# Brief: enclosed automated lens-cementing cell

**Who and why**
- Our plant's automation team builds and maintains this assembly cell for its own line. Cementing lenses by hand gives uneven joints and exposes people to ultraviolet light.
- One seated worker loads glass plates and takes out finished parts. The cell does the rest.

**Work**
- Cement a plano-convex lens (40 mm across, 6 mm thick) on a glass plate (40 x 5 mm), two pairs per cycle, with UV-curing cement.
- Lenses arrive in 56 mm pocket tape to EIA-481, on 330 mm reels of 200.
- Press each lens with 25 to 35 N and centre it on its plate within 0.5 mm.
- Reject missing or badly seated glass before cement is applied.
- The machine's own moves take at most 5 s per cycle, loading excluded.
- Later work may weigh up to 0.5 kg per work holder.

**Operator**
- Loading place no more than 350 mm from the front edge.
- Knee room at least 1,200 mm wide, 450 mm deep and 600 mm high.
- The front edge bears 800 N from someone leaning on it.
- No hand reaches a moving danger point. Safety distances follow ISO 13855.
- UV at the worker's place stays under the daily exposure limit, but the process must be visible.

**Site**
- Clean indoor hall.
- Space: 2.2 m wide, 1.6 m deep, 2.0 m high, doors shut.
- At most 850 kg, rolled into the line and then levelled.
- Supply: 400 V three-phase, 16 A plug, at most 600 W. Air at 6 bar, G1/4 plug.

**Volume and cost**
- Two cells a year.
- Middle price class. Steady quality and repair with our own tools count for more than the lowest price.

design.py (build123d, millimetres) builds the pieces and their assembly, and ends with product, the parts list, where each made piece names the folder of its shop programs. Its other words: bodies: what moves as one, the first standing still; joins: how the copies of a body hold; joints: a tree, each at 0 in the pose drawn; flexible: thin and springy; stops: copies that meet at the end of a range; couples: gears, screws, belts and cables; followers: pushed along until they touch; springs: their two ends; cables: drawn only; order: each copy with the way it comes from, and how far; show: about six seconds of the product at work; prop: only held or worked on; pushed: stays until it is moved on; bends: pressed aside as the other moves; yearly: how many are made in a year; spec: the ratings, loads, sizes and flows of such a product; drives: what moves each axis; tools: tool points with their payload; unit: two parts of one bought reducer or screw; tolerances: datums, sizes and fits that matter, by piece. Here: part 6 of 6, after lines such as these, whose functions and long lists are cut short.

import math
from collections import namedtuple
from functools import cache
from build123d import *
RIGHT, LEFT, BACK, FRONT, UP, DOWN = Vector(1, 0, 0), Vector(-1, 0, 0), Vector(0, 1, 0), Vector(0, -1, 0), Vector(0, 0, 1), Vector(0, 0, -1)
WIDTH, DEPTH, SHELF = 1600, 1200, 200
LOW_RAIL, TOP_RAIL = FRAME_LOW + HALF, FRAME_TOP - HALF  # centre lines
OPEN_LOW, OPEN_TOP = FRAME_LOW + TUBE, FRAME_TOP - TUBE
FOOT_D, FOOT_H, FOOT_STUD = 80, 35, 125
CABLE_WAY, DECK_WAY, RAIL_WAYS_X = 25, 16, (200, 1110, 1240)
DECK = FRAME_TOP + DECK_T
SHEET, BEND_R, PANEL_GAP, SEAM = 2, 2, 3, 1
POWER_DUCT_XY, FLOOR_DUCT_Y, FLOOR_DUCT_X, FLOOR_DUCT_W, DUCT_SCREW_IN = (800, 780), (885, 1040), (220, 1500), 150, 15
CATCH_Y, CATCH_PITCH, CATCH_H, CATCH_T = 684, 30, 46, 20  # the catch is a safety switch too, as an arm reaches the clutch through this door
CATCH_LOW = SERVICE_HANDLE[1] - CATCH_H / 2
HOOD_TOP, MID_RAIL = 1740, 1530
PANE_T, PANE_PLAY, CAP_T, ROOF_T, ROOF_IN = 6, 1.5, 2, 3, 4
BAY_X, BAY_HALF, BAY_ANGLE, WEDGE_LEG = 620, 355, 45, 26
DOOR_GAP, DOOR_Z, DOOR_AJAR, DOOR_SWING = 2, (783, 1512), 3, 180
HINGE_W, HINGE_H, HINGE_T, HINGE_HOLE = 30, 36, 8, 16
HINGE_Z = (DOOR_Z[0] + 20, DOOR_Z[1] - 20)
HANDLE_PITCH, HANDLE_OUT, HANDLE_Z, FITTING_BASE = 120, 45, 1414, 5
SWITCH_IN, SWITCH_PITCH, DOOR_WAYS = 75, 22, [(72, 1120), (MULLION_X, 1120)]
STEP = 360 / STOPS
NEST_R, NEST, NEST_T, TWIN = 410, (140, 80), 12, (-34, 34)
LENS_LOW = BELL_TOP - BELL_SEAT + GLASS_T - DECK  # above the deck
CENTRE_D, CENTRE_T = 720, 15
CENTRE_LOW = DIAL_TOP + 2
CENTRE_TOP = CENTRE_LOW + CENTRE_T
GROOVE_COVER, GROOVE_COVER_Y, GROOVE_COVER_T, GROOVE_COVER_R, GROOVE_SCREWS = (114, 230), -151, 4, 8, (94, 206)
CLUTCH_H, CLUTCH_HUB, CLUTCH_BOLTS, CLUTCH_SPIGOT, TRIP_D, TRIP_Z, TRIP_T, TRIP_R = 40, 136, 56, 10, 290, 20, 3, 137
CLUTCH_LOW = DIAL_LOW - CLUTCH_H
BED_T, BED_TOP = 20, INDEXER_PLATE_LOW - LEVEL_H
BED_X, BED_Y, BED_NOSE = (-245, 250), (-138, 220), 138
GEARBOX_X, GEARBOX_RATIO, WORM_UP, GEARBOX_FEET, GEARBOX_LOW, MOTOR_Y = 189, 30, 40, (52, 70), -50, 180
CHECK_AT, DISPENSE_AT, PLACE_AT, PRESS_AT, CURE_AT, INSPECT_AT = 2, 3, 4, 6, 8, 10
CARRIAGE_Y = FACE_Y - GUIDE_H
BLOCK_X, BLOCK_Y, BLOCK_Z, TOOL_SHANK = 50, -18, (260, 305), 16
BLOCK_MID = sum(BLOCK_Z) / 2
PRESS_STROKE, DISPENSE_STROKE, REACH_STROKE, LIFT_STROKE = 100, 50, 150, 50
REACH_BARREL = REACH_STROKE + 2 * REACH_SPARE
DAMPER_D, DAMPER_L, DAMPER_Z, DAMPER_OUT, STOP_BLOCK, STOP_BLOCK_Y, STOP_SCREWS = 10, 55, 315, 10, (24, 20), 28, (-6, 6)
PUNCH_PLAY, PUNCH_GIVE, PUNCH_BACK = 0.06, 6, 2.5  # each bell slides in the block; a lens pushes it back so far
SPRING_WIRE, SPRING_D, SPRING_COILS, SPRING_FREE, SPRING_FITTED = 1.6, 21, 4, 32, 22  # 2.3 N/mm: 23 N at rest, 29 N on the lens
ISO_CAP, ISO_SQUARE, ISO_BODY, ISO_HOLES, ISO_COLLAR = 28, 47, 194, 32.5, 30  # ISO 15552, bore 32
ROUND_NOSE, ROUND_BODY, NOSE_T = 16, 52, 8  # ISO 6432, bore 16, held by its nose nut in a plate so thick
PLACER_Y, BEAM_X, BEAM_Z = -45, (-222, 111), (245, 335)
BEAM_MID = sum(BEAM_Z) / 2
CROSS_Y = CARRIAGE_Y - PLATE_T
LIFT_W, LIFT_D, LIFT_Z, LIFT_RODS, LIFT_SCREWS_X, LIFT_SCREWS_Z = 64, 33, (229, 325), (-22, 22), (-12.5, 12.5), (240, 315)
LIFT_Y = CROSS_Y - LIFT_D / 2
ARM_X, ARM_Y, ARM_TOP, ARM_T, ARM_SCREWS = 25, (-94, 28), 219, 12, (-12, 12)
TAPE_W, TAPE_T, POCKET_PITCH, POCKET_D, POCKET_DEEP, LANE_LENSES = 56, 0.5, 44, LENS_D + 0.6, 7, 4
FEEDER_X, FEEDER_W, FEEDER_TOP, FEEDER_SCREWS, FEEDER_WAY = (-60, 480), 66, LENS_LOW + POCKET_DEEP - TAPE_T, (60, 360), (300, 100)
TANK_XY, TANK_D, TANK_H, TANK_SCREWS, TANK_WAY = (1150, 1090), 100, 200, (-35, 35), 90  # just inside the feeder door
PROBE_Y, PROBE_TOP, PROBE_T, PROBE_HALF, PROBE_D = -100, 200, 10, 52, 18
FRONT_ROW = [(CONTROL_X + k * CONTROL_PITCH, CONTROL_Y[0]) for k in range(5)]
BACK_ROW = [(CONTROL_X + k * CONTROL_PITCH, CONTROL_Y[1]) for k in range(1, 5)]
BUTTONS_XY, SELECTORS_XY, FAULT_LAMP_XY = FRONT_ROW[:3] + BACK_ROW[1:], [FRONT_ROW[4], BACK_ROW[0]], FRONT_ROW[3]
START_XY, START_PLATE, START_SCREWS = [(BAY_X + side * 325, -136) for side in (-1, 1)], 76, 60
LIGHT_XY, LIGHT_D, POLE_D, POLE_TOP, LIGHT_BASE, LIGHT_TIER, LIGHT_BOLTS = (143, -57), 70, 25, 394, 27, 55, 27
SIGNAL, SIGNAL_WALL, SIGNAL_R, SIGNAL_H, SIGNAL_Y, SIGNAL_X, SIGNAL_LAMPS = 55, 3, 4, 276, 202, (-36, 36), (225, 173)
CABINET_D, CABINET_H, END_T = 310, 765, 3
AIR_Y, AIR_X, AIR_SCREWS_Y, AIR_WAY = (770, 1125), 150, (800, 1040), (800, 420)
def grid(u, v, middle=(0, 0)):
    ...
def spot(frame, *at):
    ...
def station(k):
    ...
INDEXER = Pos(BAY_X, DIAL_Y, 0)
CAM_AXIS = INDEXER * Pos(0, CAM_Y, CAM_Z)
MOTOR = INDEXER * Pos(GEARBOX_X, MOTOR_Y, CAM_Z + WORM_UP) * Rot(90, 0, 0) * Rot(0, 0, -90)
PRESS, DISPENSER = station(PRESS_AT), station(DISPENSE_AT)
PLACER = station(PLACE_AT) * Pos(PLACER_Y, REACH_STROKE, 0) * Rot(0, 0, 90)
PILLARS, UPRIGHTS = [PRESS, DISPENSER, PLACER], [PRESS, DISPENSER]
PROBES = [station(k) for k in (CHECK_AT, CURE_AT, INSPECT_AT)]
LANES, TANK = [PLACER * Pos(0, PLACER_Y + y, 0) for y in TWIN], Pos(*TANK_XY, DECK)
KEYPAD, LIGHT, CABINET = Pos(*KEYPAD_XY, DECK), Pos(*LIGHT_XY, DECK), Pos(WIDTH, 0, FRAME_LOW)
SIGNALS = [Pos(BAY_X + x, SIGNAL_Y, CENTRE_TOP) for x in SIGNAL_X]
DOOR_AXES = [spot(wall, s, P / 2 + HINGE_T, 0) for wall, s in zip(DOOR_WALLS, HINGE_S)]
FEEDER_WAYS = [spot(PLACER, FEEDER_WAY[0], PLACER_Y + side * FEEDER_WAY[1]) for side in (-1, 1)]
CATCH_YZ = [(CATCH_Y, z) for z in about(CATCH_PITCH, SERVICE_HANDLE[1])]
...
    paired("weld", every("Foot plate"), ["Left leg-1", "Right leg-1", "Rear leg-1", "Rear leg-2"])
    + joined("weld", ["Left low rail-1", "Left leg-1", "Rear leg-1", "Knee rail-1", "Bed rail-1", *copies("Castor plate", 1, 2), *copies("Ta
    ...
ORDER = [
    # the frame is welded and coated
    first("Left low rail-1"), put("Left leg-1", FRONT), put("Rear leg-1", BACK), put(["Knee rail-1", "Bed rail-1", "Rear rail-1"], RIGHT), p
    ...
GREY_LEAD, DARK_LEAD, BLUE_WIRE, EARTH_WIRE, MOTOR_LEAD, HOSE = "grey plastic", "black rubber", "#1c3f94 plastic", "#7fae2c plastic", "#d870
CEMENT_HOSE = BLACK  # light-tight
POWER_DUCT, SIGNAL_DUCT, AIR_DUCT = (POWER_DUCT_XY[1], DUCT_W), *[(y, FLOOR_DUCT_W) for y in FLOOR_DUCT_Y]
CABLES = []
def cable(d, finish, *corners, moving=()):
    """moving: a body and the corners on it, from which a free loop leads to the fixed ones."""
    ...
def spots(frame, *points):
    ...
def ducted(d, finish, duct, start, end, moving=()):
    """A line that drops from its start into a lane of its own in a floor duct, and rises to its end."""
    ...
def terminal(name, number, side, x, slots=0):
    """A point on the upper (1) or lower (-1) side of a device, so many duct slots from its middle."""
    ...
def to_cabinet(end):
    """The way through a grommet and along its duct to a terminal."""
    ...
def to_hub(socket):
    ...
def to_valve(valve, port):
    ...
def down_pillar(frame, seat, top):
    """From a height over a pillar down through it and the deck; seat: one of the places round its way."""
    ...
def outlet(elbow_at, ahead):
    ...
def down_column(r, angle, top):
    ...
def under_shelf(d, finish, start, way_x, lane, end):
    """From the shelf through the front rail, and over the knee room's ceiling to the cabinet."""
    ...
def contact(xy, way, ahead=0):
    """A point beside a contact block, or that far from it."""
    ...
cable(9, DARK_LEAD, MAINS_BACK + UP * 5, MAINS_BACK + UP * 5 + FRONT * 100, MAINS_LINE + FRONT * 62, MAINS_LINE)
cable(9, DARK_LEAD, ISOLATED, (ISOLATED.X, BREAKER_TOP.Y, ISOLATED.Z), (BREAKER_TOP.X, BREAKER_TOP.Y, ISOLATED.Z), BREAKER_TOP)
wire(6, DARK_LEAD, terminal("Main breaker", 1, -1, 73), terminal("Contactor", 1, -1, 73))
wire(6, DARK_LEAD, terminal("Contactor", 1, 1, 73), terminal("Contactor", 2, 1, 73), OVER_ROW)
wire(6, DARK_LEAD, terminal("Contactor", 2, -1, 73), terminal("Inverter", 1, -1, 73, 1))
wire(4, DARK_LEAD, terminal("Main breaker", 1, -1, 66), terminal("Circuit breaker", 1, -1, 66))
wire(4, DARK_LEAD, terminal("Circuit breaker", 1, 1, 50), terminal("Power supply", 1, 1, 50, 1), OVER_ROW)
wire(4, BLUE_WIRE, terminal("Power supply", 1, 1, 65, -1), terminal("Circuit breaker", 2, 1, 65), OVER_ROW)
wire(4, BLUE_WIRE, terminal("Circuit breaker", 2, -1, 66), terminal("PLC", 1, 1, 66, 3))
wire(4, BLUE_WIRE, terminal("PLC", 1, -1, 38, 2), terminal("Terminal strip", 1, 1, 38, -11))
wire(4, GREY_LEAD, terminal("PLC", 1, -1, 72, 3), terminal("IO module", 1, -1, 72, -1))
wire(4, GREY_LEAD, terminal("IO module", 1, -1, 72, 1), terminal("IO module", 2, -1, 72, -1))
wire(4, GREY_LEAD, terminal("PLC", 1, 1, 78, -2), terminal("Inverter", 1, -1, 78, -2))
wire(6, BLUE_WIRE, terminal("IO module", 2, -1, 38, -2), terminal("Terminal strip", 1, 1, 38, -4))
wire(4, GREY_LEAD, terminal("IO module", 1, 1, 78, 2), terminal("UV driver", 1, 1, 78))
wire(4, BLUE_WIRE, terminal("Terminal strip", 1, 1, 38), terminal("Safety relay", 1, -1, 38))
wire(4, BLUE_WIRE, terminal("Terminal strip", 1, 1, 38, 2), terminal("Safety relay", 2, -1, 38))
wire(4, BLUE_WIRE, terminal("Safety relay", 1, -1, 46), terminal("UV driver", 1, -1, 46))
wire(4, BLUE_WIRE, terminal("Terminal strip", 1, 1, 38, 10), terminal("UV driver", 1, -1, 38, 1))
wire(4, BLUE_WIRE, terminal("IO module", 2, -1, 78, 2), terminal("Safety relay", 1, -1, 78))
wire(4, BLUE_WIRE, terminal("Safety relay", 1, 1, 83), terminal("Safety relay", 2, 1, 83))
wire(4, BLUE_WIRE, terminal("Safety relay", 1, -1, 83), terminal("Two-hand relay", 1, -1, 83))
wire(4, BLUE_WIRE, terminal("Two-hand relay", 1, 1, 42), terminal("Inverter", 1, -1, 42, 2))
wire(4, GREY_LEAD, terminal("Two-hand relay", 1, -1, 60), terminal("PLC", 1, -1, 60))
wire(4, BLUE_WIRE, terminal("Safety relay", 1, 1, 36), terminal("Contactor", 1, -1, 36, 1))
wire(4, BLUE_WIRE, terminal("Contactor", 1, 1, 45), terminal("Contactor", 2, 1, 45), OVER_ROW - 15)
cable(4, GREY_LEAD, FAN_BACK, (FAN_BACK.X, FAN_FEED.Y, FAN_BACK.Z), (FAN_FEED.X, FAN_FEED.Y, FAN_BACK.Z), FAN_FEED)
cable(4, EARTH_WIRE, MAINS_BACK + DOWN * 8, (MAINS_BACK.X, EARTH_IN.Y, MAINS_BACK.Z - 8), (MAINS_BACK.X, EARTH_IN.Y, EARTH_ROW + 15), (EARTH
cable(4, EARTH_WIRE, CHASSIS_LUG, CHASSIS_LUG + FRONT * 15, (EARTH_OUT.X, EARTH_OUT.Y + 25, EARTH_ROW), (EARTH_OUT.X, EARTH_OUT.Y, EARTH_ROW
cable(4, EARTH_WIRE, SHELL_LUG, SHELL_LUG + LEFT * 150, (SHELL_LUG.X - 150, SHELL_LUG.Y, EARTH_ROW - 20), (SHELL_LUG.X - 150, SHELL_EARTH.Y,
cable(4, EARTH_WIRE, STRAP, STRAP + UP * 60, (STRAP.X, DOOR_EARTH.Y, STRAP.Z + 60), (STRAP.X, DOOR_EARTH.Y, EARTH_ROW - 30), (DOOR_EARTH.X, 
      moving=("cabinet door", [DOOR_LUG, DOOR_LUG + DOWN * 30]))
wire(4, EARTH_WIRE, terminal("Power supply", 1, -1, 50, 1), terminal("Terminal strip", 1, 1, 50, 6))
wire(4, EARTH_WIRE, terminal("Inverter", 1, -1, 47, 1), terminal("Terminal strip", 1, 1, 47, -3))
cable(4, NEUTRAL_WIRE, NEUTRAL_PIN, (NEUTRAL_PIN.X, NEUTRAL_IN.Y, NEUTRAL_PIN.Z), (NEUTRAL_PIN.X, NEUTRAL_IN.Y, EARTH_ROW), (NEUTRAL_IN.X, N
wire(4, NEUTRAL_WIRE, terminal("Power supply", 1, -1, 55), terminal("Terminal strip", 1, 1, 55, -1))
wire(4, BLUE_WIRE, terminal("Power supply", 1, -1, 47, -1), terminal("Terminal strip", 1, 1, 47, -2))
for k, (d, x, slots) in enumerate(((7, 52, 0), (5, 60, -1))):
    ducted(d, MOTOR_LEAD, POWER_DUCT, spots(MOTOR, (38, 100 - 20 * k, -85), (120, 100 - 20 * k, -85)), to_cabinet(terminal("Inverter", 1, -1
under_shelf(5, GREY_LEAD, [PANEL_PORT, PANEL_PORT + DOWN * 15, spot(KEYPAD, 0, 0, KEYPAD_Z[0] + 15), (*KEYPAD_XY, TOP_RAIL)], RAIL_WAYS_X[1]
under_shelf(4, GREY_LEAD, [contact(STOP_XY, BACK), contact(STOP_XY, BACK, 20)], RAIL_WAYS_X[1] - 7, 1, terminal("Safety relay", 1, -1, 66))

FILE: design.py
under_shelf(4, GREY_LEAD, [contact(START_XY[1], RIGHT), contact(START_XY[1], RIGHT, 20), (RAIL_WAYS_X[1] + 7, -60, TOP_RAIL - 10)], RAIL_WAYS_X[1] + 7, 2, terminal("Two-hand relay", 1, -1, 71))
under_shelf(4, GREY_LEAD, [contact(START_XY[0], BACK), contact(START_XY[0], BACK, 20)], RAIL_WAYS_X[0] + 5, 3, terminal("Two-hand relay", 1, -1, 76))
under_shelf(5, GREY_LEAD, [spot(LIGHT, 0, 0, POLE_TOP + 12), (*LIGHT_XY, TOP_RAIL), (RAIL_WAYS_X[0] - 5, LIGHT_XY[1], TOP_RAIL)], RAIL_WAYS_X[0] - 5, 4, terminal("IO module", 2, -1, 44, 1))
under_shelf(7, GREY_LEAD, [contact(BACK_ROW[0], BACK), contact(BACK_ROW[0], BACK, 10)], RAIL_WAYS_X[2], 5, terminal("IO module", 2, -1, 50, 0))
LAMP_WAY, UNDER_CONTACTS = RAIL_WAYS_X[2] + 6, DECK - BLOCK_DEEP - 14
under_shelf(4, GREY_LEAD, [(*FAULT_LAMP_XY, DESK - LAMP_DEEP), (*FAULT_LAMP_XY, UNDER_CONTACTS), (LAMP_WAY, FAULT_LAMP_XY[1], UNDER_CONTACTS), (LAMP_WAY, -55, UNDER_CONTACTS)], LAMP_WAY, 6, terminal("IO module", 2, -1, 56, -1))
cable(5, GREY_LEAD, contact(FRONT_ROW[1], BACK), contact(BACK_ROW[0], FRONT))
for row in (FRONT_ROW, BACK_ROW):
    for pair in zip(row, row[1:]):
        cable(4, GREY_LEAD, *[Vector(*xy, DECK - 28) + way * (BARREL / 2 if xy == FAULT_LAMP_XY else 15) for xy, way in zip(pair, (RIGHT, LEFT))])
FRAME_LUG, FRAME_EARTH = spot(EARTH_LUGS[1], LUG_L, 0, LUG_D / 2), to_cabinet(terminal("Terminal strip", 1, 1, 38, 11))
cable(4, EARTH_WIRE, FRAME_LUG, FRAME_LUG + BACK * 25, (FRAME_EARTH[0].X, FRAME_EARTH[0].Y, OPEN_LOW + 60), *FRAME_EARTH)

# Door switches, hub, valves
for k, switch in enumerate(DOOR_SWITCHES[:2]):
    top, (x, y) = spot(switch, 0, -8 - 8 * k, 13), DOOR_WAYS[0]
    x, y, over = x + 5 * k - 2.5, y + 2.5 - 5 * k, top.Z + 30 - 8 * k
    ducted(4, GREY_LEAD, SIGNAL_DUCT, [top, (top.X, top.Y, over), (top.X, y, over), (top.X, y, DECK + 120), (x, y, DECK + 50), (x, y, TOP_RAIL - 6 * k), (360 + 8 * k, y, TOP_RAIL - 6 * k)], to_cabinet(terminal("Safety relay", 2, -1, 61 - 5 * k)))
BACK_SWITCH, (BACK_X, BACK_Y) = spot(DOOR_SWITCHES[2], 0, -8, 13), DOOR_WAYS[1]
ducted(4, GREY_LEAD, SIGNAL_DUCT, [BACK_SWITCH, BACK_SWITCH + UP * 25, (BACK_X, BACK_SWITCH.Y, BACK_SWITCH.Z + 25), (BACK_X, BACK_SWITCH.Y, DECK + 120), (BACK_X, BACK_Y, DECK + 50), (BACK_X, BACK_Y, TOP_RAIL)],
       to_cabinet(terminal("Safety relay", 2, 1, 70)))
CATCH_PLUG, ON_BED_RAIL = Vector(SHEET + CATCH_T / 2, CATCH_Y, CATCH_LOW), OPEN_LOW + 2.5
ducted(4, GREY_LEAD, SIGNAL_DUCT, [CATCH_PLUG, (CATCH_PLUG.X, CATCH_Y, ON_BED_RAIL), (FLOOR_DUCT_X[0] + 40, CATCH_Y, ON_BED_RAIL)], to_cabinet(terminal("Safety relay", 2, -1, 81)))
ducted(6, GREY_LEAD, SIGNAL_DUCT, to_hub(15)[::-1], to_cabinet(terminal("PLC", 1, 1, 38, 1)))
ducted(6, GREY_LEAD, SIGNAL_DUCT, spots(VALVES, (110, -30, 22), (110, -60, 22), (110, -60, 200)), to_cabinet(terminal("PLC", 1, 1, 52, 2)))
ducted(4, GREY_LEAD, SIGNAL_DUCT, spots(VALVES, (95, -30, 22), (95, -60, 22), (95, -60, 190)), to_cabinet(terminal("Two-hand relay", 1, 1, 56)))
ducted(4, GREY_LEAD, SIGNAL_DUCT, spots(HUB, (88, -28, 16), (88, -55, 16), (88, -55, 178)), to_cabinet(terminal("Safety relay", 1, -1, 54)))
DUMP_COIL, (WAY_Y, WAY_Z) = spot(DUMP, 17, 72, AIR_AXIS), AIR_WAY
ducted(4, GREY_LEAD, SIGNAL_DUCT, [DUMP_COIL, (DUMP_COIL.X, DUMP_COIL.Y, WAY_Z + 6), (DUMP_COIL.X, WAY_Y + 3, WAY_Z + 6), (380, WAY_Y + 3, WAY_Z + 6)], to_cabinet(terminal("Safety relay", 1, 1, 60)))
cable(8, HOSE, spot(AIR_INLET, 0, 0, -22), spot(REGULATOR, -25, 0, AIR_AXIS))
cable(8, HOSE, spot(REGULATOR, 25, 0, AIR_AXIS), spot(DUMP, -34, 0, AIR_AXIS))
BOWL_TIP, DRAIN_TOP = spot(REGULATOR, 0, -110, AIR_AXIS), spot(DRAIN, 0, 0, -22)
cable(6, HOSE, BOWL_TIP, BOWL_TIP + DOWN * 25, DRAIN_TOP + UP * 25, DRAIN_TOP)
DUMPED, VALVE_FEED = spot(DUMP, 34, 0, AIR_AXIS), spot(VALVES, -115, -30, 30)
cable(8, HOSE, DUMPED, (DUMPED.X, WAY_Y - 2, DUMPED.Z), (DUMPED.X, WAY_Y - 2, WAY_Z - 4), (VALVE_FEED.X + 8, WAY_Y - 2, WAY_Z - 4), VALVE_FEED + DOWN * 30, VALVE_FEED)

# Indexer and clutch
ducted(4, GREY_LEAD, SIGNAL_DUCT, spots(DWELL_SENSOR, (0, 0, -SENSOR_L), (0, 0, -SENSOR_L - 45)) + [spot(DWELL_SENSOR, 0, 0, -SENSOR_L - 45) + DOWN * 100], to_hub(0))
for k, switch in enumerate((HOME_SENSOR, TRIP_SENSOR)):
    tail, bend = spots(switch, (0, 0, -SENSOR_L), (0, 0, -SENSOR_L - 25))
    beside = BAY_X + BED_X[0] - 45 + 10 * k
    ducted(4, GREY_LEAD, SIGNAL_DUCT, [tail, bend, (beside, bend.Y, bend.Z), (beside, bend.Y, BED_TOP)], to_hub(1 + k))

# Centre plate: through the hollow column
OVER_CENTRE = CENTRE_TOP + 18
for k, (frame, stop) in enumerate(zip(PROBES, (CHECK_AT, CURE_AT, INSPECT_AT))):
    for side, x in enumerate(TWIN):
        top, angle = PROBE_TOP + PROBE_T + PROBE_UP, stop * STEP - 90 - math.copysign(15, x)
        start = spots(frame, (x, 0, top), (x, 0, top + 25), (x / 2, PROBE_Y - 30, top + 25), (x / 2, PROBE_Y - 30, OVER_CENTRE - DECK)) + down_column(10, angle, OVER_CENTRE)
        ducted(4, GREY_LEAD, SIGNAL_DUCT, start, to_cabinet(terminal("UV driver", 1, 1, 44 + 8 * side)) if stop == CURE_AT else to_hub(3 + k + side))
for side, (head, x) in enumerate(zip(TACK_HEADS, TWIN)):
    start = spots(head, (0, 0, PROBE_UP), (0, 0, PROBE_UP + 25))
    start += [(start[1].X, start[1].Y, OVER_CENTRE)] + down_column(10, PRESS_AT * STEP - 90 - math.copysign(15, x), OVER_CENTRE)
    ducted(4, GREY_LEAD, SIGNAL_DUCT, start, to_cabinet(terminal("UV driver", 1, 1, 44 + 8 * side, 1)))
for k, column in enumerate(SIGNALS):
    red, green = SIGNAL_LAMPS
    cable(4, GREY_LEAD, *spots(column, (0, 0, red - BARREL / 2), (0, 0, green + BARREL / 2)))
    ducted(4, GREY_LEAD, SIGNAL_DUCT, spots(column, (0, 0, green - BARREL / 2), (0, 0, GROOVE_COVER_T + 2.2 - CENTRE_T)) + down_column(2.2, 180 - 180 * k, CENTRE_LOW + 7), to_hub(7 + k))

# Stations: through their pillars
SWITCH_LEADS = [(PRESS_CYLINDER, 24, (-ISO_CAP - 25, ISO_CAP + 25 - ISO_BODY)), (DISPENSER_CYLINDER, 12, (-34, 34 - ROUND_BODY - DISPENSE_STROKE)), (REACH_CYLINDER, 12, (-34, 34 - ROUND_BODY - REACH_BARREL))]
for k, (cylinder, x, ends) in enumerate(SWITCH_LEADS):
    cable(4, GREY_LEAD, *spots(cylinder, *[(x, 0, z) for z in ends]))
    z = ends[1] - 9
    lead = spots(cylinder, *[[(x + 1, 0, z), (x + 30, 0, z)], [(x, 3, z), (x, 40, z)], [(x, 3, z), (x, 160, z)]][k])
    ducted(4, GREY_LEAD, SIGNAL_DUCT, lead + down_pillar(PILLARS[k], 5, lead[1].Z - DECK), to_hub(9 + k))
for port in (0, 1):
    for valve, d, frame, fittings in ((0, 6, PRESS, PRESS_ELBOWS), (1, 4, DISPENSER, DISPENSER_ELBOWS)):
        start = outlet(fittings[port], 25)
        ducted(d, HOSE, AIR_DUCT, start + down_pillar(frame, 7.5 - 5 * port, start[1].Z - DECK), to_valve(valve, port))
    start, top = outlet(REACH_ELBOWS[port], 16), HEAD_TOP + 25 + 8 * port
    ducted(4, HOSE, AIR_DUCT, start + [(start[1].X, start[1].Y, DECK + top)] + down_pillar(PLACER, port, top), to_valve(2, port))
    side, top = 2 * port - 1, HEAD_TOP + 80
    x, z = side * (TWIN[1] + 12), BLOCK_Z[1] + DOSER_H - 15
    ducted(4, HOSE, AIR_DUCT, down_pillar(DISPENSER, 4 - 3 * port, top), to_valve(4 + port, 0), ("dispenser", spots(DISPENSER, (x, 0, z), (x + side * 25, 0, z), (x + side * 25, 0, top + DISPENSE_STROKE / 2))))
    z, riser = BLOCK_Z[1] + 15, down_pillar(DISPENSER, 6 + 3 * port, top + 10)
    under = riser[1].Z - DECK
    cable(4, CEMENT_HOSE, *riser, *spots(TANK, (TANK_WAY - 2, 2.5 * side, under), (TANK_WAY - 2, 2.5 * side, TANK_H + 30), (25, 10 * side, TANK_H + 30), (25, 10 * side, TANK_H)),
          moving=("dispenser", spots(DISPENSER, (x, 0, z), (x + side * 40, 0, z), (x + side * 40, 0, top + 10 + DISPENSE_STROKE / 2))))
    start, top = outlet(LIFT_ELBOWS[port], REACH_STROKE / 2 - 8 - 8 * port), HEAD_TOP + 50
    ducted(4, HOSE, AIR_DUCT, down_pillar(PLACER, 7 + port, top), to_valve(3, port), ("reach", start + [(start[1].X, start[1].Y, DECK + top)]))
    y, z = CUPS_Y[port], ARM_TOP - ARM_T - CUP_PORT
    ducted(4, HOSE, AIR_DUCT, down_pillar(PLACER, 3 + 6 * port, top), to_valve(6 + port, 0), ("lift", spots(PLACER, (12, y, z), (REACH_STROKE / 2 + 18, y, z), (REACH_STROKE / 2 + 18, y, top + LIFT_STROKE / 2))))
LIFT_LEAD = [(LIFT_W / 2, LIFT_Y - 4, BEAM_MID - 10), (REACH_STROKE / 2, LIFT_Y - 4, BEAM_MID - 10), (REACH_STROKE / 2, LIFT_Y - 4, HEAD_TOP + 50)]
ducted(4, GREY_LEAD, SIGNAL_DUCT, down_pillar(PLACER, 6, HEAD_TOP + 50), to_hub(12), ("reach", spots(PLACER, *LIFT_LEAD)))
for k, (lane, way) in enumerate(zip(LANES, FEEDER_WAYS)):
    ducted(5, GREY_LEAD, SIGNAL_DUCT, [spot(lane, FEEDER_WAY[0], (k - 0.5) * FEEDER_W, 35), way + UP * 35, way + DOWN * 130], to_hub(13 + k))
ducted(4, HOSE, AIR_DUCT, spots(TANK, (-25, -18, TANK_H + 20), (-25, -45, TANK_H + 20), (TANK_WAY + 2.5, -45, TANK_H + 20), (TANK_WAY + 2.5, 0, TANK_H - 40), (TANK_WAY + 2.5, 0, -220)), to_valve(9, 0))  # from the terminal's end plate


def hinge(name, at, axis, **more):
    return {"name": name, "type": "hinge", "on": "frame", "moves": name, "at": xyz(at), "axis": xyz(axis), **more}


def slide(name, at, axis, stroke, on="frame"):
    return {"name": name, "type": "slide", "on": on, "moves": name, "at": xyz(at), "axis": xyz(axis), "range": [0, stroke]}


CYLINDERS = {"press": ("Press cylinder-1", "Press rod-1", PRESS_STROKE, 483, 150),
             "dispenser": ("Dispenser cylinder-1", "Dispenser rod-1", DISPENSE_STROKE, 121, 100), "reach": ("Reach cylinder-1", "Reach rod-1", REACH_STROKE, 121, 300),
             "lift": ("Lift cylinder-1", "Lift yoke-1", LIFT_STROKE, 121, 200)}  # barrel, rod, stroke, newtons at 6 bar, mm/s

SHUT = {**{name: (-DOOR_AJAR * (name == "rear door"), [f"Door actuator-{n}", f"Door switch-{n}"]) for n, name in enumerate(HOOD_DOORS, 1)},
        "service door": (0, ["Strike plate-1", "Magnet catch-1"]), "cabinet door": (0, ["Cabinet door-1", "Cabinet shell-1"])}  # each door's angle when it is shut, and what meets there

product = {
    "name": "Enclosed rotary-table assembly cell",
    "yearly": 2,  # each one is built to order
    "pieces": {
        "Rear leg": made("rear_leg", *FRAME_STEEL),
        "Left leg": made("left_leg", *FRAME_STEEL),
        "Right leg": made("right_leg", *FRAME_STEEL),
        "Left top rail": made("left_top_rail", *FRAME_STEEL),
        "Right top rail": made("right_top_rail", *FRAME_STEEL),
        "Left low rail": made("left_low_rail", *FRAME_STEEL),
        "Right low rail": made("right_low_rail", *FRAME_STEEL),
        "Front rail": made("front_rail", *FRAME_STEEL),
        "Knee rail": made("knee_rail", *FRAME_STEEL),
        "Bed rail": made("bed_rail", *FRAME_STEEL),
        "Rear rail": made("rear_rail", *FRAME_STEEL),
        "Knee post": made("knee_post", *FRAME_STEEL),
        "Pedestal post": made("pedestal_post", *FRAME_STEEL),
        "Shelf bar": made("shelf_bar", *FRAME_STEEL),
        "Foot plate": made("foot_plate", *FRAME_STEEL),
        "Castor plate": made("castor_plate", *FRAME_STEEL),
        "Deck pad": made("deck_pad", *FRAME_STEEL),
        "Tab": made("tab", *FRAME_STEEL),
        "Bed": made("bed", *FRAME_STEEL),
        "Foot stud": bought(FOOT_UNIT, "zinc steel", "steel", 200, male(16, 0, FOOT_STUD)),
        "Foot base": bought(FOOT_UNIT, BLACK, "PA6-GF30", 70),
        "Foot nut": {"bought": "ISO4035 M16"},
        "Castor fork": bought(CASTOR_UNIT, "zinc steel", "steel", 850),
        "Castor wheel": bought(CASTOR_UNIT, "#d9d8cc plastic", "PA6", 115),
        "Castor bolt": {"bought": "ISO4017 M8x12"},
        "Deck": made("deck", ALUMINIUM, "#b5b3ab paint"),
        "Deck washer": PENNY_WASHER,
        "Deck screw": {"bought": "ISO4762 M8x25"},
        "Cable bush": bought("ribbed cable bush 16 x 13 x 26", BLACK, "LDPE", 2),
        "Left panel": made("left_panel", *PANEL_STEEL),
        "Knee panel": made("knee_panel", *PANEL_STEEL),
        "Knee cheek": made("knee_cheek", *PANEL_STEEL),
        "Ceiling": made("ceiling", *PANEL_STEEL),
        "Floor panel": made("floor_panel", *PANEL_STEEL),
        "Floor screw": {"bought": "ISO7380 M5x8"},
        "Floor duct": bought("cable trough 150 x 60 x 1280", "grey plastic", "PVC", 850),
        "Floor duct screw": {"bought": "ISO7380 M5x8"},
        "Indexer guard": made("indexer_guard", *PANEL_STEEL),
        "Rear panel": made("rear_panel", *PANEL_STEEL),
        "Right panel": made("right_panel", *PANEL_STEEL),
        "Left panel screw": {"bought": "ISO7380 M5x8"},
        "Knee panel screw": {"bought": "ISO7380 M5x8"},
        "Guard screw": {"bought": "ISO7380 M5x8"},
        "Cheek screw": {"bought": "ISO7380 M5x8"},
        "Ceiling screw": {"bought": "ISO7380 M5x8"},
        "Rear panel screw": {"bought": "ISO7380 M5x8"},
        "Vent filter": bought("outlet filter 255 x 255, snap-in", BEIGE, "ABS V0", 450),
        "Knee grille": bought("air inlet grille 125 x 125, snap-in", BLACK, "ABS V0", 70),
        "Service pane": made("service_pane", "PC", "clear"),
        "Strike plate": made("strike_plate", "steel DC01", "zinc steel"),
        "Magnet catch": bought("coded safety switch with holding magnet, 40 N, 24 V, 2 channels, M8 plug", BLACK, "PA6-GF30", 70, [thread(False, 5, (SHEET, y, z), (SHEET + 12, y, z)) for y, z in CATCH_YZ]),
        "Catch tag": bought("coded transponder tag 22 x 9 x 7, for bonding", BLACK, "PBT-GF30", 2),
        "Catch screw": {"bought": "ISO7380 M5x12"},
        "Corner post": made("corner_post", *PROFILE),
        "Front stile": made("front_stile", *PROFILE),
        "Wedge post": made("wedge_post", *PROFILE),
        "Apex stile": made("apex_stile", *PROFILE),
        "Inner jamb": made("inner_jamb", *PROFILE),
        "Outer jamb": made("outer_jamb", *PROFILE),
        "Mullion": made("mullion", *PROFILE),
        "Door stile": made("door_stile", *PROFILE),
        "Side sill": made("side_sill", *PROFILE),
        "Left sill": made("left_sill", *PROFILE),
        "Right sill": made("right_sill", *PROFILE),
        "Rear sill": made("rear_sill", *PROFILE),
        "Inner sill": made("inner_sill", *PROFILE),
        "Outer sill": made("outer_sill", *PROFILE),
        "Lintel": made("lintel", *PROFILE),
        "Side rail": made("side_rail", *PROFILE),
        "Left rail": made("left_rail", *PROFILE),
        "Right rail": made("right_rail", *PROFILE),
        "Bay rail": made("bay_rail", *PROFILE),
        "Back rail": made("back_rail", *PROFILE),
        "Side eaves": made("side_eaves", *PROFILE),
        "Left eaves": made("left_eaves", *PROFILE),
        "Right eaves": made("right_eaves", *PROFILE),
        "Rear eaves": made("rear_eaves", *PROFILE),
        "Door rail": made("door_rail", *PROFILE),
        "Side lower pane": made("side_lower_pane", *GLAZING),
        "Side upper pane": made("side_upper_pane", *GLAZING),
        "Left lower pane": made("left_lower_pane", *GLAZING),
        "Left upper pane": made("left_upper_pane", *GLAZING),
        "Right lower pane": made("right_lower_pane", *GLAZING),
        "Right upper pane": made("right_upper_pane", *GLAZING),
        "Bay lower pane": made("bay_lower_pane", *GLAZING),
        "Bay upper pane": made("bay_upper_pane", *GLAZING),
        "Rear pane": made("rear_pane", *GLAZING),
        "Back upper pane": made("back_upper_pane", *GLAZING),
        "Door pane": made("door_pane", *GLAZING),
        "Rail fastener": {"bought": "ISO7380 M6x20"},
        "Sill screw": {"bought": "ISO10642 M5x35"},
        "Eaves screw": {"bought": "ISO10642 M6x35"},
        "Mullion screw": {"bought": "ISO10642 M6x35"},
        "Profile cap": bought("end cap for profile 30 x 30", BLACK, "PA6-GF30", 3),
        "Roof": made("roof", "aluminium 5052-H32", "aluminium"),
        "Roof nut": SLOT_NUT,
        "Roof screw": {"bought": "ISO7380 M5x10"},
        "Fixed leaf": bought(HINGE_UNIT, BLACK, "PA6-GF30", 16),
        "Moving leaf": bought(HINGE_UNIT, BLACK, "PA6-GF30", 10),
        "Handle": bought("bow handle, holes 120 apart", BLACK, "PA6-GF30", 45),
        "Door switch": bought("coded safety switch with holding magnet, 24 V, 2 channels", "#c02020 plastic", "PBT-GF30", 70),
        "Door actuator": bought("coded magnet actuator", "#c02020 plastic", "PBT-GF30", 25),
        "Fitting nut": SLOT_NUT,
        "Fitting screw": {"bought": "ISO7380 M5x12"},
        "Sheet fitting screw": {"bought": "ISO7380 M5x16"},
        "Sheet fitting nut": {"bought": "ISO7040 M5"},
        "Pane fitting screw": {"bought": "ISO7380 M5x20"},
        "Pane fitting nut": {"bought": "ISO7040 M5"},
        "Levelling element": bought("levelling element 45 x 22 to 29, bore 11, 100 kN", "zinc steel", "steel", 250),
        "Levelling washer": PENNY_WASHER,
        "Levelling screw": {"bought": "ISO4762 M8x65"},
        "Indexer plate": made("indexer_plate", *MILLED),
        "Housing": bought(INDEXER_UNIT, "#4a6a8c paint", "cast iron", 26000, tapped_threads(HOUSING_HOLES)),
        "Housing dowel": {"bought": "ISO2338 8x28"},
        "Housing screw": {"bought": "ISO4762 M8x35"},
        "Centre column": bought(INDEXER_UNIT, "steel", "steel C45", 3800, tapped_threads(CENTRE_COLUMN_HOLES)),
        "Cam shaft": bought(INDEXER_UNIT, "steel", "steel C45", 1600, tapped_threads(CAM_SHAFT_HOLES)),
        "Barrel cam": bought(INDEXER_UNIT, "ground steel", "alloy steel 42CrMo4", 2800),
        "Drive key": bought("parallel key DIN 6885 A 6 x 6 x 40", "steel", "steel C45", 11),
        "Cam follower": bought(INDEXER_UNIT, "ground steel", "bearing steel 100Cr6", 30),
        "Output flange": bought(INDEXER_UNIT, "ground steel", "steel C45", 9400, tapped_threads(OUTPUT_FLANGE_HOLES)),
        "Flange screw": {"bought": "ISO4762 M8x40"},
        "Flange dowel": {"bought": "ISO2338 8x28"},
        "Clutch hub": bought(CLUTCH_UNIT, "blackened steel", "steel", 3200),
        "Clutch ring": bought(CLUTCH_UNIT, "blackened steel", "steel", 7000, tapped_threads(CLUTCH_RING_HOLES)),
        "Sensor bracket": made("sensor_bracket", *MILLED, tapped_threads(SENSOR_BRACKET_HOLES)),
        "Bracket screw": {"bought": "ISO4762 M6x20"},
        "Gearbox case": bought(GEARBOX_UNIT, "#4a6a8c paint", "aluminium A380", 1400, [thread(False, 8, (x, y, GEARBOX_LOW), (x, y, GEARBOX_LOW + 14)) for x, y in grid(*GEARBOX_FEET)]),
        "Worm wheel": bought(GEARBOX_UNIT, "brass", "phosphor bronze", 650),
        "Worm": bought(GEARBOX_UNIT, "ground steel", "case-hardening steel 16MnCr5", 300),
        "Gearbox pad": made("gearbox_pad", ALUMINIUM, "aluminium"),
        "Gearbox screw": {"bought": "ISO4762 M8x45"},
        "Motor stator": bought(MOTOR_UNIT, "#4a6a8c paint", "aluminium A380", 4000, [thread(False, 6, (x, y, 0), (x, y, -12)) for x, y in MOTOR_POINTS]),
        "Motor rotor": bought(MOTOR_UNIT, "steel", "steel C45", 1900),
        "Motor brake": bought(MOTOR_UNIT, "blackened steel", "steel", 900),
        "Motor cowl": bought(MOTOR_UNIT, "#4a6a8c paint", "steel DC01", 250),
        "Motor bolt": {"bought": "ISO4017 M6x16"},
        "Dwell flag": made("dwell_flag", "steel DC01", "zinc steel"),
        "Flag screw": {"bought": "ISO4762 M4x10"},
        "Flag cap": made("flag_cap", *MILLED, tapped_threads(FLAG_CAP_HOLES)),
        "Flag cap screw": {"bought": "ISO4762 M5x40"},
        "Proximity switch": bought("inductive proximity switch M12, 24 V, PNP, range 4", "chrome", "brass", 30, male(12, 8 - SENSOR_L, 0, 1)),
        "Sensor nut": {"bought": "ISO4035 M12x1"},
        "Dial": made("dial", *MILLED),
        "Dial dowel": {"bought": "ISO2338 8x32"},
        "Dial screw": {"bought": "ISO4762 M8x25"},
        "Home target": {"bought": "ISO4017 M8x16"},
        "Nest base": made("nest_base", ALUMINIUM, "aluminium"),
        "Nest bell": made("nest_bell", ALUMINIUM, "nickel"),
        "Bell screw": {"bought": "ISO4762 M8x45"},
        "Glass plate": {**bought("glass plate 40 x 5", "clear", "glass", 16), "prop": True},
        "Lens": {**bought("plano-convex lens 40 x 6", "clear", "glass", 14), "prop": True},
        "Centre plate": made("centre_plate", *MILLED),
        "Centre plate screw": {"bought": "ISO4762 M8x25"},
        "Centre dowel": {"bought": "ISO2338 6x20"},
        "Groove cover": made("groove_cover", ALUMINIUM, "aluminium"),
        "Groove cover screw": {"bought": "ISO10642 M4x10"},
        "Probe post": made("probe_post", *PROFILE),
        "Probe post screw": {"bought": "ISO10642 M6x30"},
        "Probe arm": made("probe_arm", *MILLED),
        "Probe arm screw": {"bought": "ISO4762 M6x25"},
        "Tack bracket": made("tack_bracket", *MILLED),
        "Presence sensor": bought("laser height sensor M18, 24 V, for clear parts, window of 1 mm", "chrome", "brass", 60, male(PROBE_D, -45, 0, 1)),
        "UV head": bought("UV LED curing head M18, 365 nm, 0.7 A, 3 W", "blackened steel", "aluminium", 70, male(PROBE_D, -75, 0, 1)),
        "Inspection sensor": bought("laser distance sensor M18, 24 V", "chrome", "brass", 70, male(PROBE_D, -60, 0, 1)),
        "Pillar base": made("pillar_base", *FRAME_STEEL),
        "Pillar": made("pillar", *FRAME_STEEL),
        "Press head": made("press_head", *FRAME_STEEL),
        "Dispenser head": made("dispenser_head", *FRAME_STEEL),
        "Placer head": made("placer_head", *FRAME_STEEL),
        "Pillar dowel": {"bought": "ISO2338 8x32"},

        "Pillar screw": {"bought": "ISO4762 M8x30"},
        "Face plate": made("face_plate", *MILLED),
        "Placer beam": made("placer_beam", *MILLED),
        "Face plate screw": {"bought": "ISO4762 M6x16"},
        "Face plate dowel": {"bought": "ISO2338 6x20"},
        "Upright rail": bought(UPRIGHT_GUIDE, "ground steel", "bearing steel", 290),
        "Upright carriage": bought(UPRIGHT_GUIDE, "ground steel", "bearing steel", 180, CARRIAGE_THREADS),
        "Reach rail": bought(REACH_GUIDE, "ground steel", "bearing steel", 380),
        "Reach carriage": bought(REACH_GUIDE, "ground steel", "bearing steel", 180, CARRIAGE_THREADS),
        "Guide screw": {"bought": "ISO4762 M4x20"},
        "Press block": made("press_block", *MILLED),
        "Dispenser block": made("dispenser_block", *MILLED),
        "Slide block screw": {"bought": "ISO4762 M4x20"},
        "Tool screw": {"bought": "ISO4026 M6x10"},
        "Press bell": made("press_bell", "brass C360", "brass"),
        "Bell tip": made("bell_tip", "PTFE", "white plastic"),
        "Tip screw": {"bought": "ISO10642 M5x20"},
        "Bell spring": made("bell_spring", "spring steel", "steel"),
        "Bell circlip": {**bought("shaft circlip DIN 471 16 x 1, groove 15.2 x 1.1", "blackened steel", "spring steel", 0.756), "flexible": True},
        "Dispensing valve": bought("diaphragm dosing valve with suck-back and needle 1.2 x 25, pilot air 6 bar", "stainless steel", "stainless steel 303", 160),
        "Press cylinder": bought(PRESS_UNIT, "anodised aluminium", "aluminium", 590, [thread(False, 6, (x, y, 0), (x, y, -16)) for x, y in grid(ISO_HOLES, ISO_HOLES)] + [thread(False, 9.73, (0, ISO_SQUARE / 2, z), (0, ISO_SQUARE / 2 - 10, z), 0.907) for z in ISO_PORTS]),
        "Press rod": bought(PRESS_UNIT, "chrome", "steel C45", 200, male(10, *ISO_ROD, 1.25)),
        "Press cylinder screw": {"bought": "ISO4762 M6x25"},
        "Press coupling": bought("floating rod coupling M10 x 1.25 to M8", "zinc steel", "steel", 130, male(8, -12, 0) + [thread(False, 10, (0, 0, COUPLING_L), (0, 0, COUPLING_L - 24), 1.25)]),
        "Press rod nut": {"bought": "ISO4035 M10x1.25"},
        "Dispenser cylinder": bought(DISPENSER_UNIT, "aluminium", "stainless steel 304", 90, round_threads(DISPENSE_STROKE)),
        "Dispenser rod": bought(DISPENSER_UNIT, "chrome", "stainless steel 304", 33, male(6, *ROUND_ROD)),
        "Reach cylinder": bought(REACH_UNIT, "aluminium", "stainless steel 304", 135, round_threads(REACH_BARREL)),
        "Reach rod": bought(REACH_UNIT, "chrome", "stainless steel 304", 55, male(6, *ROUND_ROD)),
        "Small coupling": bought("floating rod coupling M6 to M8", "zinc steel", "steel", 60, male(8, -12, 0) + [thread(False, 6, (0, 0, SMALL_COUPLING_L), (0, 0, SMALL_COUPLING_L - 24))]),
        "Rod nut": {"bought": "ISO4035 M6"},
        "Nose nut": {"bought": "ISO4035 M16x1.5"},
        "Cylinder lug": made("cylinder_lug", *MILLED),
        "Lug screw": {"bought": "ISO4762 M6x20"},
        "Stop block": made("stop_block", *MILLED, tapped_threads(STOP_BLOCK_HOLES)),
        "Stop block screw": {"bought": "ISO4762 M5x25"},
        "Damper": bought("shock absorber M10 x 1 with stop face, stroke 8, 3 J", "blackened steel", "steel", 25, male(DAMPER_D, 0, DAMPER_L - 5, 1)),
        "Damper nut": {"bought": "ISO4035 M10x1"},
        "Cross plate": made("cross_plate", *MILLED),
        "Cross plate screw": {"bought": "ISO4762 M4x12"},
        "Lift cylinder": bought(LIFT_UNIT, "anodised aluminium", "aluminium", 380, [thread(False, 5, f, f + BACK * 5) for f in (Vector(0, CROSS_Y - LIFT_D, z + shift) for z, shift in zip(LIFT_PORTS, (14, -14)))]),
        "Lift yoke": bought(LIFT_UNIT, "chrome", "steel C45", 220, [thread(False, 5, (x, LIFT_Y, ARM_TOP), (x, LIFT_Y, ARM_TOP + 9)) for x in ARM_SCREWS]),
        "Lift screw": {"bought": "ISO4762 M5x45"},
        "Cup arm": made("cup_arm", *MILLED),
        "Cup arm screw": {"bought": "ISO4762 M5x20"},
        "Cup holder": bought("cup holder M5, 34 long, with side port", "aluminium", "aluminium", 11, male(5, 0, 8) + [thread(False, 5, (0, 0, -HOLDER_L), (0, 0, 6 - HOLDER_L))]),
        "Cup fitting": bought(CUP_UNIT, "nickel", "brass", 2.2, male(5, 0, 4.5)),
        "Suction cup": {**bought(CUP_UNIT, "white rubber", "silicone rubber", 1.2), "flexible": True},
        "Feeder": bought("tape feeder for 56 mm pocket tape, with waste chute and tape-end switch, 24 V 15 W", "#4a6a8c paint", "aluminium", 5000, tapped_threads(FEEDER_HOLES)),
        "Feeder screw": {"bought": "ISO4762 M6x30"},
        "Lens reel": {**bought("reel 330 of pocket tape 56 x 44 with 200 lenses", "dark grey plastic", "PS", 3400), "prop": True},
        "Cement tank": bought("light-tight pressure tank 1 l for a cement bottle, with precision regulator 0.1 to 1 bar, gauge and relief valve", "stainless steel", "stainless steel 304", 3000, tapped_threads(TANK_HOLES)),
        "Tank screw": {"bought": "ISO4762 M6x30"},
        "Large flow control": bought("one-way flow control G1/8, tube 6", "#2a62b8 plastic", "brass", 30, male(9.73, -4, 0, 0.907)),
        "Flow control": bought("one-way flow control M5, tube 4", "#2a62b8 plastic", "brass", 8, male(5, -4, 0)),
        "Control plate": made("control_plate", "stainless steel 304", "stainless steel"),
        "Start plate": made("start_plate", "stainless steel 304", "stainless steel"),
        "Control plate screw": {"bought": "ISO7380 M4x12"},
        "Button bezel": bought(BUTTON_UNIT, "chrome", "zinc", 45, BARREL_THREAD),
        "Button cap": bought(BUTTON_UNIT, BLACK, "PC", 3),
        "Selector bezel": bought(SELECTOR_UNIT, "chrome", "zinc", 45, BARREL_THREAD),
        "Selector knob": bought(SELECTOR_UNIT, BLACK, "PC", 6),
        "Start bezel": bought(START_UNIT, "chrome", "zinc", 80, BARREL_THREAD),
        "Start cap": bought(START_UNIT, "stainless steel", "stainless steel 304", 15),
        "Stop disc": bought("emergency stop legend disc 60", "#e8a81c plastic", "PVC", 3),
        "Stop bezel": bought(STOP_UNIT, "chrome", "zinc", 45, BARREL_THREAD),
        "Stop mushroom": bought(STOP_UNIT, "#e0302a plastic", "PC", 20),
        "Contact block": bought("two-pole contact block on a ring nut M22, 24 V", "dark grey plastic", "PA6-GF30 V0", 35, RING_THREAD),
        "Red lamp": bought("signal lamp 22 mm, LED, 24 V, red", "#d03a3a plastic", "PC", 18, LAMP_THREAD),
        "Green lamp": bought("signal lamp 22 mm, LED, 24 V, green", "#1f8f74 plastic", "PC", 18, LAMP_THREAD),
        "Lamp nut": bought("ring nut M22 x 1.5", BLACK, "PA6", 2, [thread(False, BARREL, (0, 0, 0), (0, 0, 5), 1.5)]),
        "Legend plate": bought("self-adhesive legend plate 18 x 12, blank", "#ece4c4 plastic", "PC", 0.3),
        "Signal column": made("signal_column", "aluminium 6063-T6", "#a4a8b4 paint"),
        "Column plug": made("column_plug", ALUMINIUM, "aluminium"),
        "Column plug screw": {"bought": "ISO7380 M4x12"},
        "Tube plug": bought("ribbed tube plug 55 x 55", "dark grey plastic", "LDPE", 15),
        "Light foot": bought(LIGHT_UNIT, BLACK, "PA6-GF30", 50),
        "Light pole": bought(LIGHT_UNIT, "anodised aluminium", "aluminium", 155),
        "Light base": bought(LIGHT_UNIT, BLACK, "PA6-GF30", 80),
        "Green tier": bought(LIGHT_UNIT, "#1e6e3c plastic", "PC", 70),
        "Amber tier": bought(LIGHT_UNIT, "#e0701c plastic", "PC", 70),
        "Red tier": bought(LIGHT_UNIT, "#c02238 plastic", "PC", 70),
        "Light cap": bought(LIGHT_UNIT, "#c02238 plastic", "PC", 20),
        "Light screw": {"bought": "ISO7380 M4x16"},
        "Keypad foot": made("keypad_foot", *KEYPAD_STEEL),
        "Keypad post": made("keypad_post", *KEYPAD_STEEL),
        "Keypad floor": made("keypad_floor", *KEYPAD_STEEL),
        "Keypad case": made("keypad_case", *KEYPAD_STEEL),
        "Keypad top": made("keypad_top", *KEYPAD_STEEL),
        "Keypad lug": made("keypad_lug", *KEYPAD_STEEL),
        "Keypad lid": made("keypad_lid", *KEYPAD_STEEL),
        "Keypad foot screw": {"bought": "ISO7380 M6x20"},
        "Keypad lid screw": {"bought": "ISO7380 M4x8"},
        "Text panel": bought(TEXT_UNIT, "#dcd8ca plastic", "PC-ABS V0", 400),
        "Display": bought(TEXT_UNIT, "#3d5c3a plastic", "glass", 30),
        "Cabinet shell": made("cabinet_shell", *CABINET_STEEL),
        "Cabinet end": made("cabinet_end", *CABINET_STEEL),
        "Cabinet door": made("cabinet_door", *CABINET_STEEL),
        "Chassis": made("chassis", "galvanised steel DX51D", "zinc steel"),
        "Cabinet screw": {"bought": "ISO7380 M5x10"},
        "Cabinet washer": bought("large or penny washer ISO7093 M6, 18 x 1.6, zinc steel", "zinc steel", "steel", 2.8),
        "Cabinet bolt": {"bought": "ISO4762 M6x12"},
        "Upright seal": bought(f"{SEAL_STRIP}, {UPRIGHT_SEAL:g} long", *RUBBER, 30),
        "Cross seal": bought(f"{SEAL_STRIP}, {CROSS_SEAL:g} long", *RUBBER, 28),
        "Cabinet grommet": bought("rubber grommet 50 x 44 x 2", *RUBBER, 8),
        "Rail grommet": bought("rubber grommet 25 x 19 x 5", *RUBBER, 4),
        "Keypad grommet": bought("rubber grommet 25 x 19 x 3", *RUBBER, 4),
        "Air panel grommet": bought("rubber grommet 25 x 19 x 2", *RUBBER, 4),
        "Clinch nut": {"bought": "CLINCH M5"},
        "Keypad nut": {"bought": "CLINCH M4"},
        "Filter fan": bought("filter fan 24 V 5 W, 165 x 165, snap-in", BEIGE, "ABS V0", 500),
        "Outlet filter": bought("outlet filter 165 x 165, snap-in", BEIGE, "ABS V0", 160),
        "Latch housing": bought(LATCH_UNIT, "chrome", "zinc", 25, male(20, 0.1 - LATCH_DEEP, 0, 1.5)),
        "Latch spindle": bought(LATCH_UNIT, "chrome", "zinc", 8, [thread(False, 4, (0, 0, -LATCH_DEEP - 3), (0, 0, 6 - LATCH_DEEP))]),
        "Latch nut": bought("panel nut M20 x 1.5", "zinc steel", "steel", 10, [thread(False, 20, (0, 0, 0), (0, 0, 5), 1.5)]),
        "Latch tongue": bought("latch tongue 45", "zinc steel", "steel", 22),
        "Tongue screw": {"bought": "ISO7380 M4x8"},
        "Isolator handle": bought("lockable isolator handle", "#c02020 plastic", "PA6-GF30 V0", 60, BARREL_THREAD),
        "Isolator": bought("mains isolator switch, 3 poles, 400 V 25 A, with shrouded terminals", "dark grey plastic", "PA6-GF30 V0", 150, RING_THREAD),
        "Mains inlet": bought("CEE appliance inlet 400 V 16 A, 3P+N+PE, flange 75 x 75", "#c02020 plastic", "PA6-GF30 V0", 160),
        "Mains inlet screw": {"bought": "ISO7380 M5x16"},
        "Mains inlet nut": {"bought": "ISO7040 M5"},
        "DIN rail": bought("mounting rail EN 60715, 35 x 7.5 x 600", "zinc steel", "steel", 200),
        "Cable duct": bought("slotted cable duct 40 x 60 x 600", "grey plastic", "PVC", 230),
        "Chassis screw": {"bought": "ISO7380 M5x8"},
        "Earth lug": bought("crimped earth lug M5, 4 mm2", "brass", "copper", 2),
        "Earth washer": bought("toothed lock washer DIN 6798 A 5.3", "zinc steel", "spring steel", 0.2),
        "Earth screw": {"bought": "ISO7380 M5x8"},
        "Earth stud": {"bought": "STUD M5x12"},
        "Earth nut": {"bought": "ISO7040 M5"},
        "Main breaker": bought("circuit breaker, 3 poles, 400 V 16 A", "light grey plastic", "PA6-GF30 V0", 360),
        "Circuit breaker": bought("circuit breaker, 1 pole, 6 A", "light grey plastic", "PA6-GF30 V0", 120),
        "Power supply": bought("power supply 230 V to 24 V 10 A, 240 W", "aluminium", "aluminium", 900),
        "Contactor": bought("contactor 400 V 9 A with mirror contact, coil 24 V", "dark grey plastic", "PA6-GF30 V0", 450),
        "Inverter": bought("frequency inverter 400 V 0.37 kW 1.2 A with motor protection, safe stop SS1, safe torque off and safe brake output", "dark grey plastic", "PC-ABS V0", 1000),
        "PLC": bought("PLC 24 V with 16 inputs, 8 outputs and field bus", "#56606a plastic", "PC-ABS V0", 420),
        "IO module": bought("PLC module 24 V with 16 inputs and 12 outputs", "#56606a plastic", "PC-ABS V0", 300),
        "Safety relay": bought("safety relay 24 V, 3 contacts 30 ms, 2 contacts delayed 0.5 s", "#e8c81c plastic", "PA6-GF30 V0", 190),
        "Two-hand relay": bought("two-hand safety relay 24 V, ISO 13851 type III C, 0.5 s, 3 contacts and a signal contact, 15 ms", "#e8c81c plastic", "PA6-GF30 V0", 190),
        "UV driver": bought("UV LED driver 24 V 15 W, 4 x 0.7 A", "dark grey plastic", "PC-ABS V0", 320),
        "Terminal strip": bought("row of 60 feed-through and earth terminals, 2.5 mm2", "grey plastic", "PA6 V0", 520),
        "Air panel": made("air_panel", *PANEL_STEEL),
        "Air panel screw": {"bought": "ISO7380 M5x8"},
        "Regulator": bought(REGULATOR_UNIT, "dark grey plastic", "aluminium", 420),
        "Regulator knob": bought(REGULATOR_UNIT, "#3a56b0 plastic", "acetal (POM)", 30),
        "Dump valve": bought("monitored double dump valve G1/4, 24 V, with pressure switch", "aluminium", "aluminium", 700),
        "Valve terminal": bought("field bus valve terminal 24 V, 16 coils, two supply zones: four valves 5/3 with exhausted centre and three piloted check valves, two valves 3/2, two vacuum ejectors with blow-off and vacuum switch", "aluminium", "aluminium", 2100),
        "Sensor hub": bought("field bus input and output hub, 16 sockets M12, 24 V", BLACK, "PA6-GF30", 380),
        "Unit screw": {"bought": "ISO7380 M5x10"},
        "Air inlet": bought("bulkhead air inlet, plug G1/4 size, thread M16 x 1.5", "brass", "brass", 45, male(16, -22, 0, 1.5)),
        "Air inlet nut": {"bought": "ISO4035 M16x1.5"},
        "Drain outlet": bought("bulkhead hose nipple, thread M16 x 1.5", "brass", "brass", 45, male(16, -22, 0, 1.5)),
        "Drain nut": {"bought": "ISO4035 M16x1.5"},
    },
    "tolerances": {"together": [["Pillar base", "Deck"], ["Face plate", "Pillar"], ["Placer beam", "Pillar"]]},
    "bodies": BODIES,
    "joins": JOINS,
    "joints": [
        hinge("cam", CAM_AXIS.position, RIGHT), hinge("rotor", MOTOR.position, BACK), hinge("dial", spot(INDEXER, 0, 0, RACE_Z), UP, moves="turret"),
        hinge("clutch", spot(INDEXER, 0, 0, CLUTCH_LOW + CLUTCH_H / 2), UP, on="turret", moves="dial", holds_by=["Clutch ring-1", "Clutch hub-1"]),  # it turns only in a jam, and is turned back in by hand
        slide("press", spot(PRESS, 0, CARRIAGE_Y, BLOCK_MID), DOWN, PRESS_STROKE), slide("dispenser", spot(DISPENSER, 0, CARRIAGE_Y, BLOCK_MID), DOWN, DISPENSE_STROKE),
        slide("reach", spot(PLACER, 0, CARRIAGE_Y, BEAM_MID), -ALONG_BEAM, REACH_STROKE), slide("lift", spot(PLACER, 0, LIFT_Y, LIFT_Z[0]), DOWN, LIFT_STROKE, "reach"),
        *[slide(name, at.position, UP, PUNCH_GIVE, "press") for name, at in zip(PLUNGER_NAMES, PLUNGERS)],
        # a hand swings the doors, and magnets keep them shut; the cabinet door's sheet would bend if it were forced past its stop
        hinge("front door", DOOR_AXES[0] + UP * HINGE_Z[0], UP, range=[0, DOOR_SWING], holds_by="hand"),
        hinge("rear door", DOOR_AXES[1] + UP * HINGE_Z[0], DOWN, range=[-DOOR_AJAR, DOOR_SWING - DOOR_AJAR], holds_by="hand"),
        hinge("feeder door", DOOR_AXES[2] + UP * HINGE_Z[0], DOWN, range=[0, DOOR_SWING], holds_by="hand"),
        hinge("service door", spot(SERVICE_HINGES[0], 0, HINGE_T), DOWN, range=[0, DOOR_SWING], holds_by="hand"),
        hinge("cabinet door", spot(CABINET_HINGES[0], 0, HINGE_T), UP, range=[0, DOOR_SWING], holds_by="hand", after={"latch": 90}),
        hinge("latch", LATCH.position, RIGHT, on="cabinet door", holds_by="hand"),
    ],
    "stops": [{"joint": joint, "at": at, "between": ["Cross plate-1", f"Damper-{n}"] if joint == "reach" else [rod, barrel]}
              for joint, (barrel, rod, stroke, *_) in CYLINDERS.items() for n, at in enumerate((0, stroke), 1)] + [
        {"joint": name, "at": at, "between": [f"{part}-{n}", "Press block-1"]} for n, name in enumerate(PLUNGER_NAMES, 1) for at, part in ((0, "Bell circlip"), (PUNCH_GIVE, "Press bell"))] + [
        {"joint": name, "at": shut + turn, "between": pair} for k, (name, (shut, strike)) in enumerate(SHUT.items())
        for turn, pair in ((0, strike), (DOOR_SWING, [f"Moving leaf-{2 * k + 1}", f"Fixed leaf-{2 * k + 1}"]))],
    "springs": [{"copy": f"Bell spring-{n}", "from": [name, xyz(spot(at, 0, 0, -SPRING_FITTED))], "to": ["press", xyz(at.position)]} for n, (name, at) in enumerate(zip(PLUNGER_NAMES, PLUNGERS), 1)],
    "bends": [[f"Suction cup-{n + 1}", f"Lens-{3 + n * LANE_LENSES}"] for n in (0, 1)],
    "couples": [{"follows": "rotor", "drive": "cam", "ratio": GEARBOX_RATIO, "between": ["Worm-1", "Worm wheel-1"], "unit": True}],
    "followers": [{"joint": "dial", "between": ["Cam follower-1", "Barrel cam-1"], "pushed": True}],
    # 1.74 N m at 1370 rpm, through 30 to 1 at an efficiency of 0.7; the inverter gives half as much again
    "drives": [{"joint": "cam", "by": ["Motor stator-1", "Motor rotor-1"], "rated": 36, "peak": 54, "speed": 274, "brake": True}]
              + [{"joint": joint, "by": [barrel, rod], "rated": round(0.7 * force), "peak": force, "speed": speed} for joint, (barrel, rod, _, force, speed) in CYLINDERS.items()],
    "tools": [{"on": "Nest base-1", "at": xyz(spot(station(0), 0, 0, LENS_LOW)), "payload_kg": 0.5}, {"on": "Cup arm-1", "at": xyz(spot(PLACER, 0, PLACER_Y, ARM_TOP - ARM_T - HOLDER_L - CUP_H)), "payload_kg": 0.2},
              {"on": "Press block-1", "at": xyz(spot(PRESS, 0, 0, BLOCK_Z[0] + TIP_LOW)), "payload_kg": 1}, {"on": "Dispenser block-1", "at": xyz(spot(DISPENSER, 0, 0, LENS_LOW + DISPENSE_STROKE)), "payload_kg": 0.2}],
    "cables": CABLES,
    "order": ORDER,
    "show": [{"move": {"front door": 100, "rear door": 100 - DOOR_AJAR}, "seconds": 0.8}, {"move": {"lift": LIFT_STROKE - CUP_GIVE}, "seconds": 0.4},
             {"move": {"lift": 0, "dispenser": DISPENSE_STROKE, "press": PRESS_STROKE - PUNCH_BACK}, "seconds": 0.7},
             {"move": {"reach": REACH_STROKE, "press": PRESS_STROKE, **dict.fromkeys(PLUNGER_NAMES, PUNCH_BACK)}, "seconds": 0.5}, {"move": {"lift": LIFT_STROKE}, "seconds": 0.3},
             {"move": {"lift": 0, "press": PRESS_STROKE - PUNCH_BACK, **dict.fromkeys(PLUNGER_NAMES, 0)}, "seconds": 0.3}, {"move": {"reach": 0, "dispenser": 0, "press": 0}, "seconds": 0.7},
             {"move": {"cam": 360}, "seconds": 1.4, "steady": True}, {"move": {"front door": 0, "rear door": -DOOR_AJAR}, "seconds": 0.8}],
    "spec": {"grams": 750000,
             "size": [WIDTH + CABINET_D + 2 * HANDLE_OUT, DEPTH + SHELF + HANDLE_OUT, HOOD_TOP + ROOF_T], "volts": 400, "watts": 600,
             # someone leans on the shelf; the press jams with its bells pushed home
             "loads": [{"on": "Deck-1", "newtons": 800, "way": [0, 0, -1], "at": [BAY_X, -SHELF / 2, DECK]}, {"on": f"Nest base-{PRESS_AT + 1}", "newtons": 483, "way": [0, 0, -1], "at": xyz(spot(NESTS[PRESS_AT], 0, 0, NEST_T))}]},
}
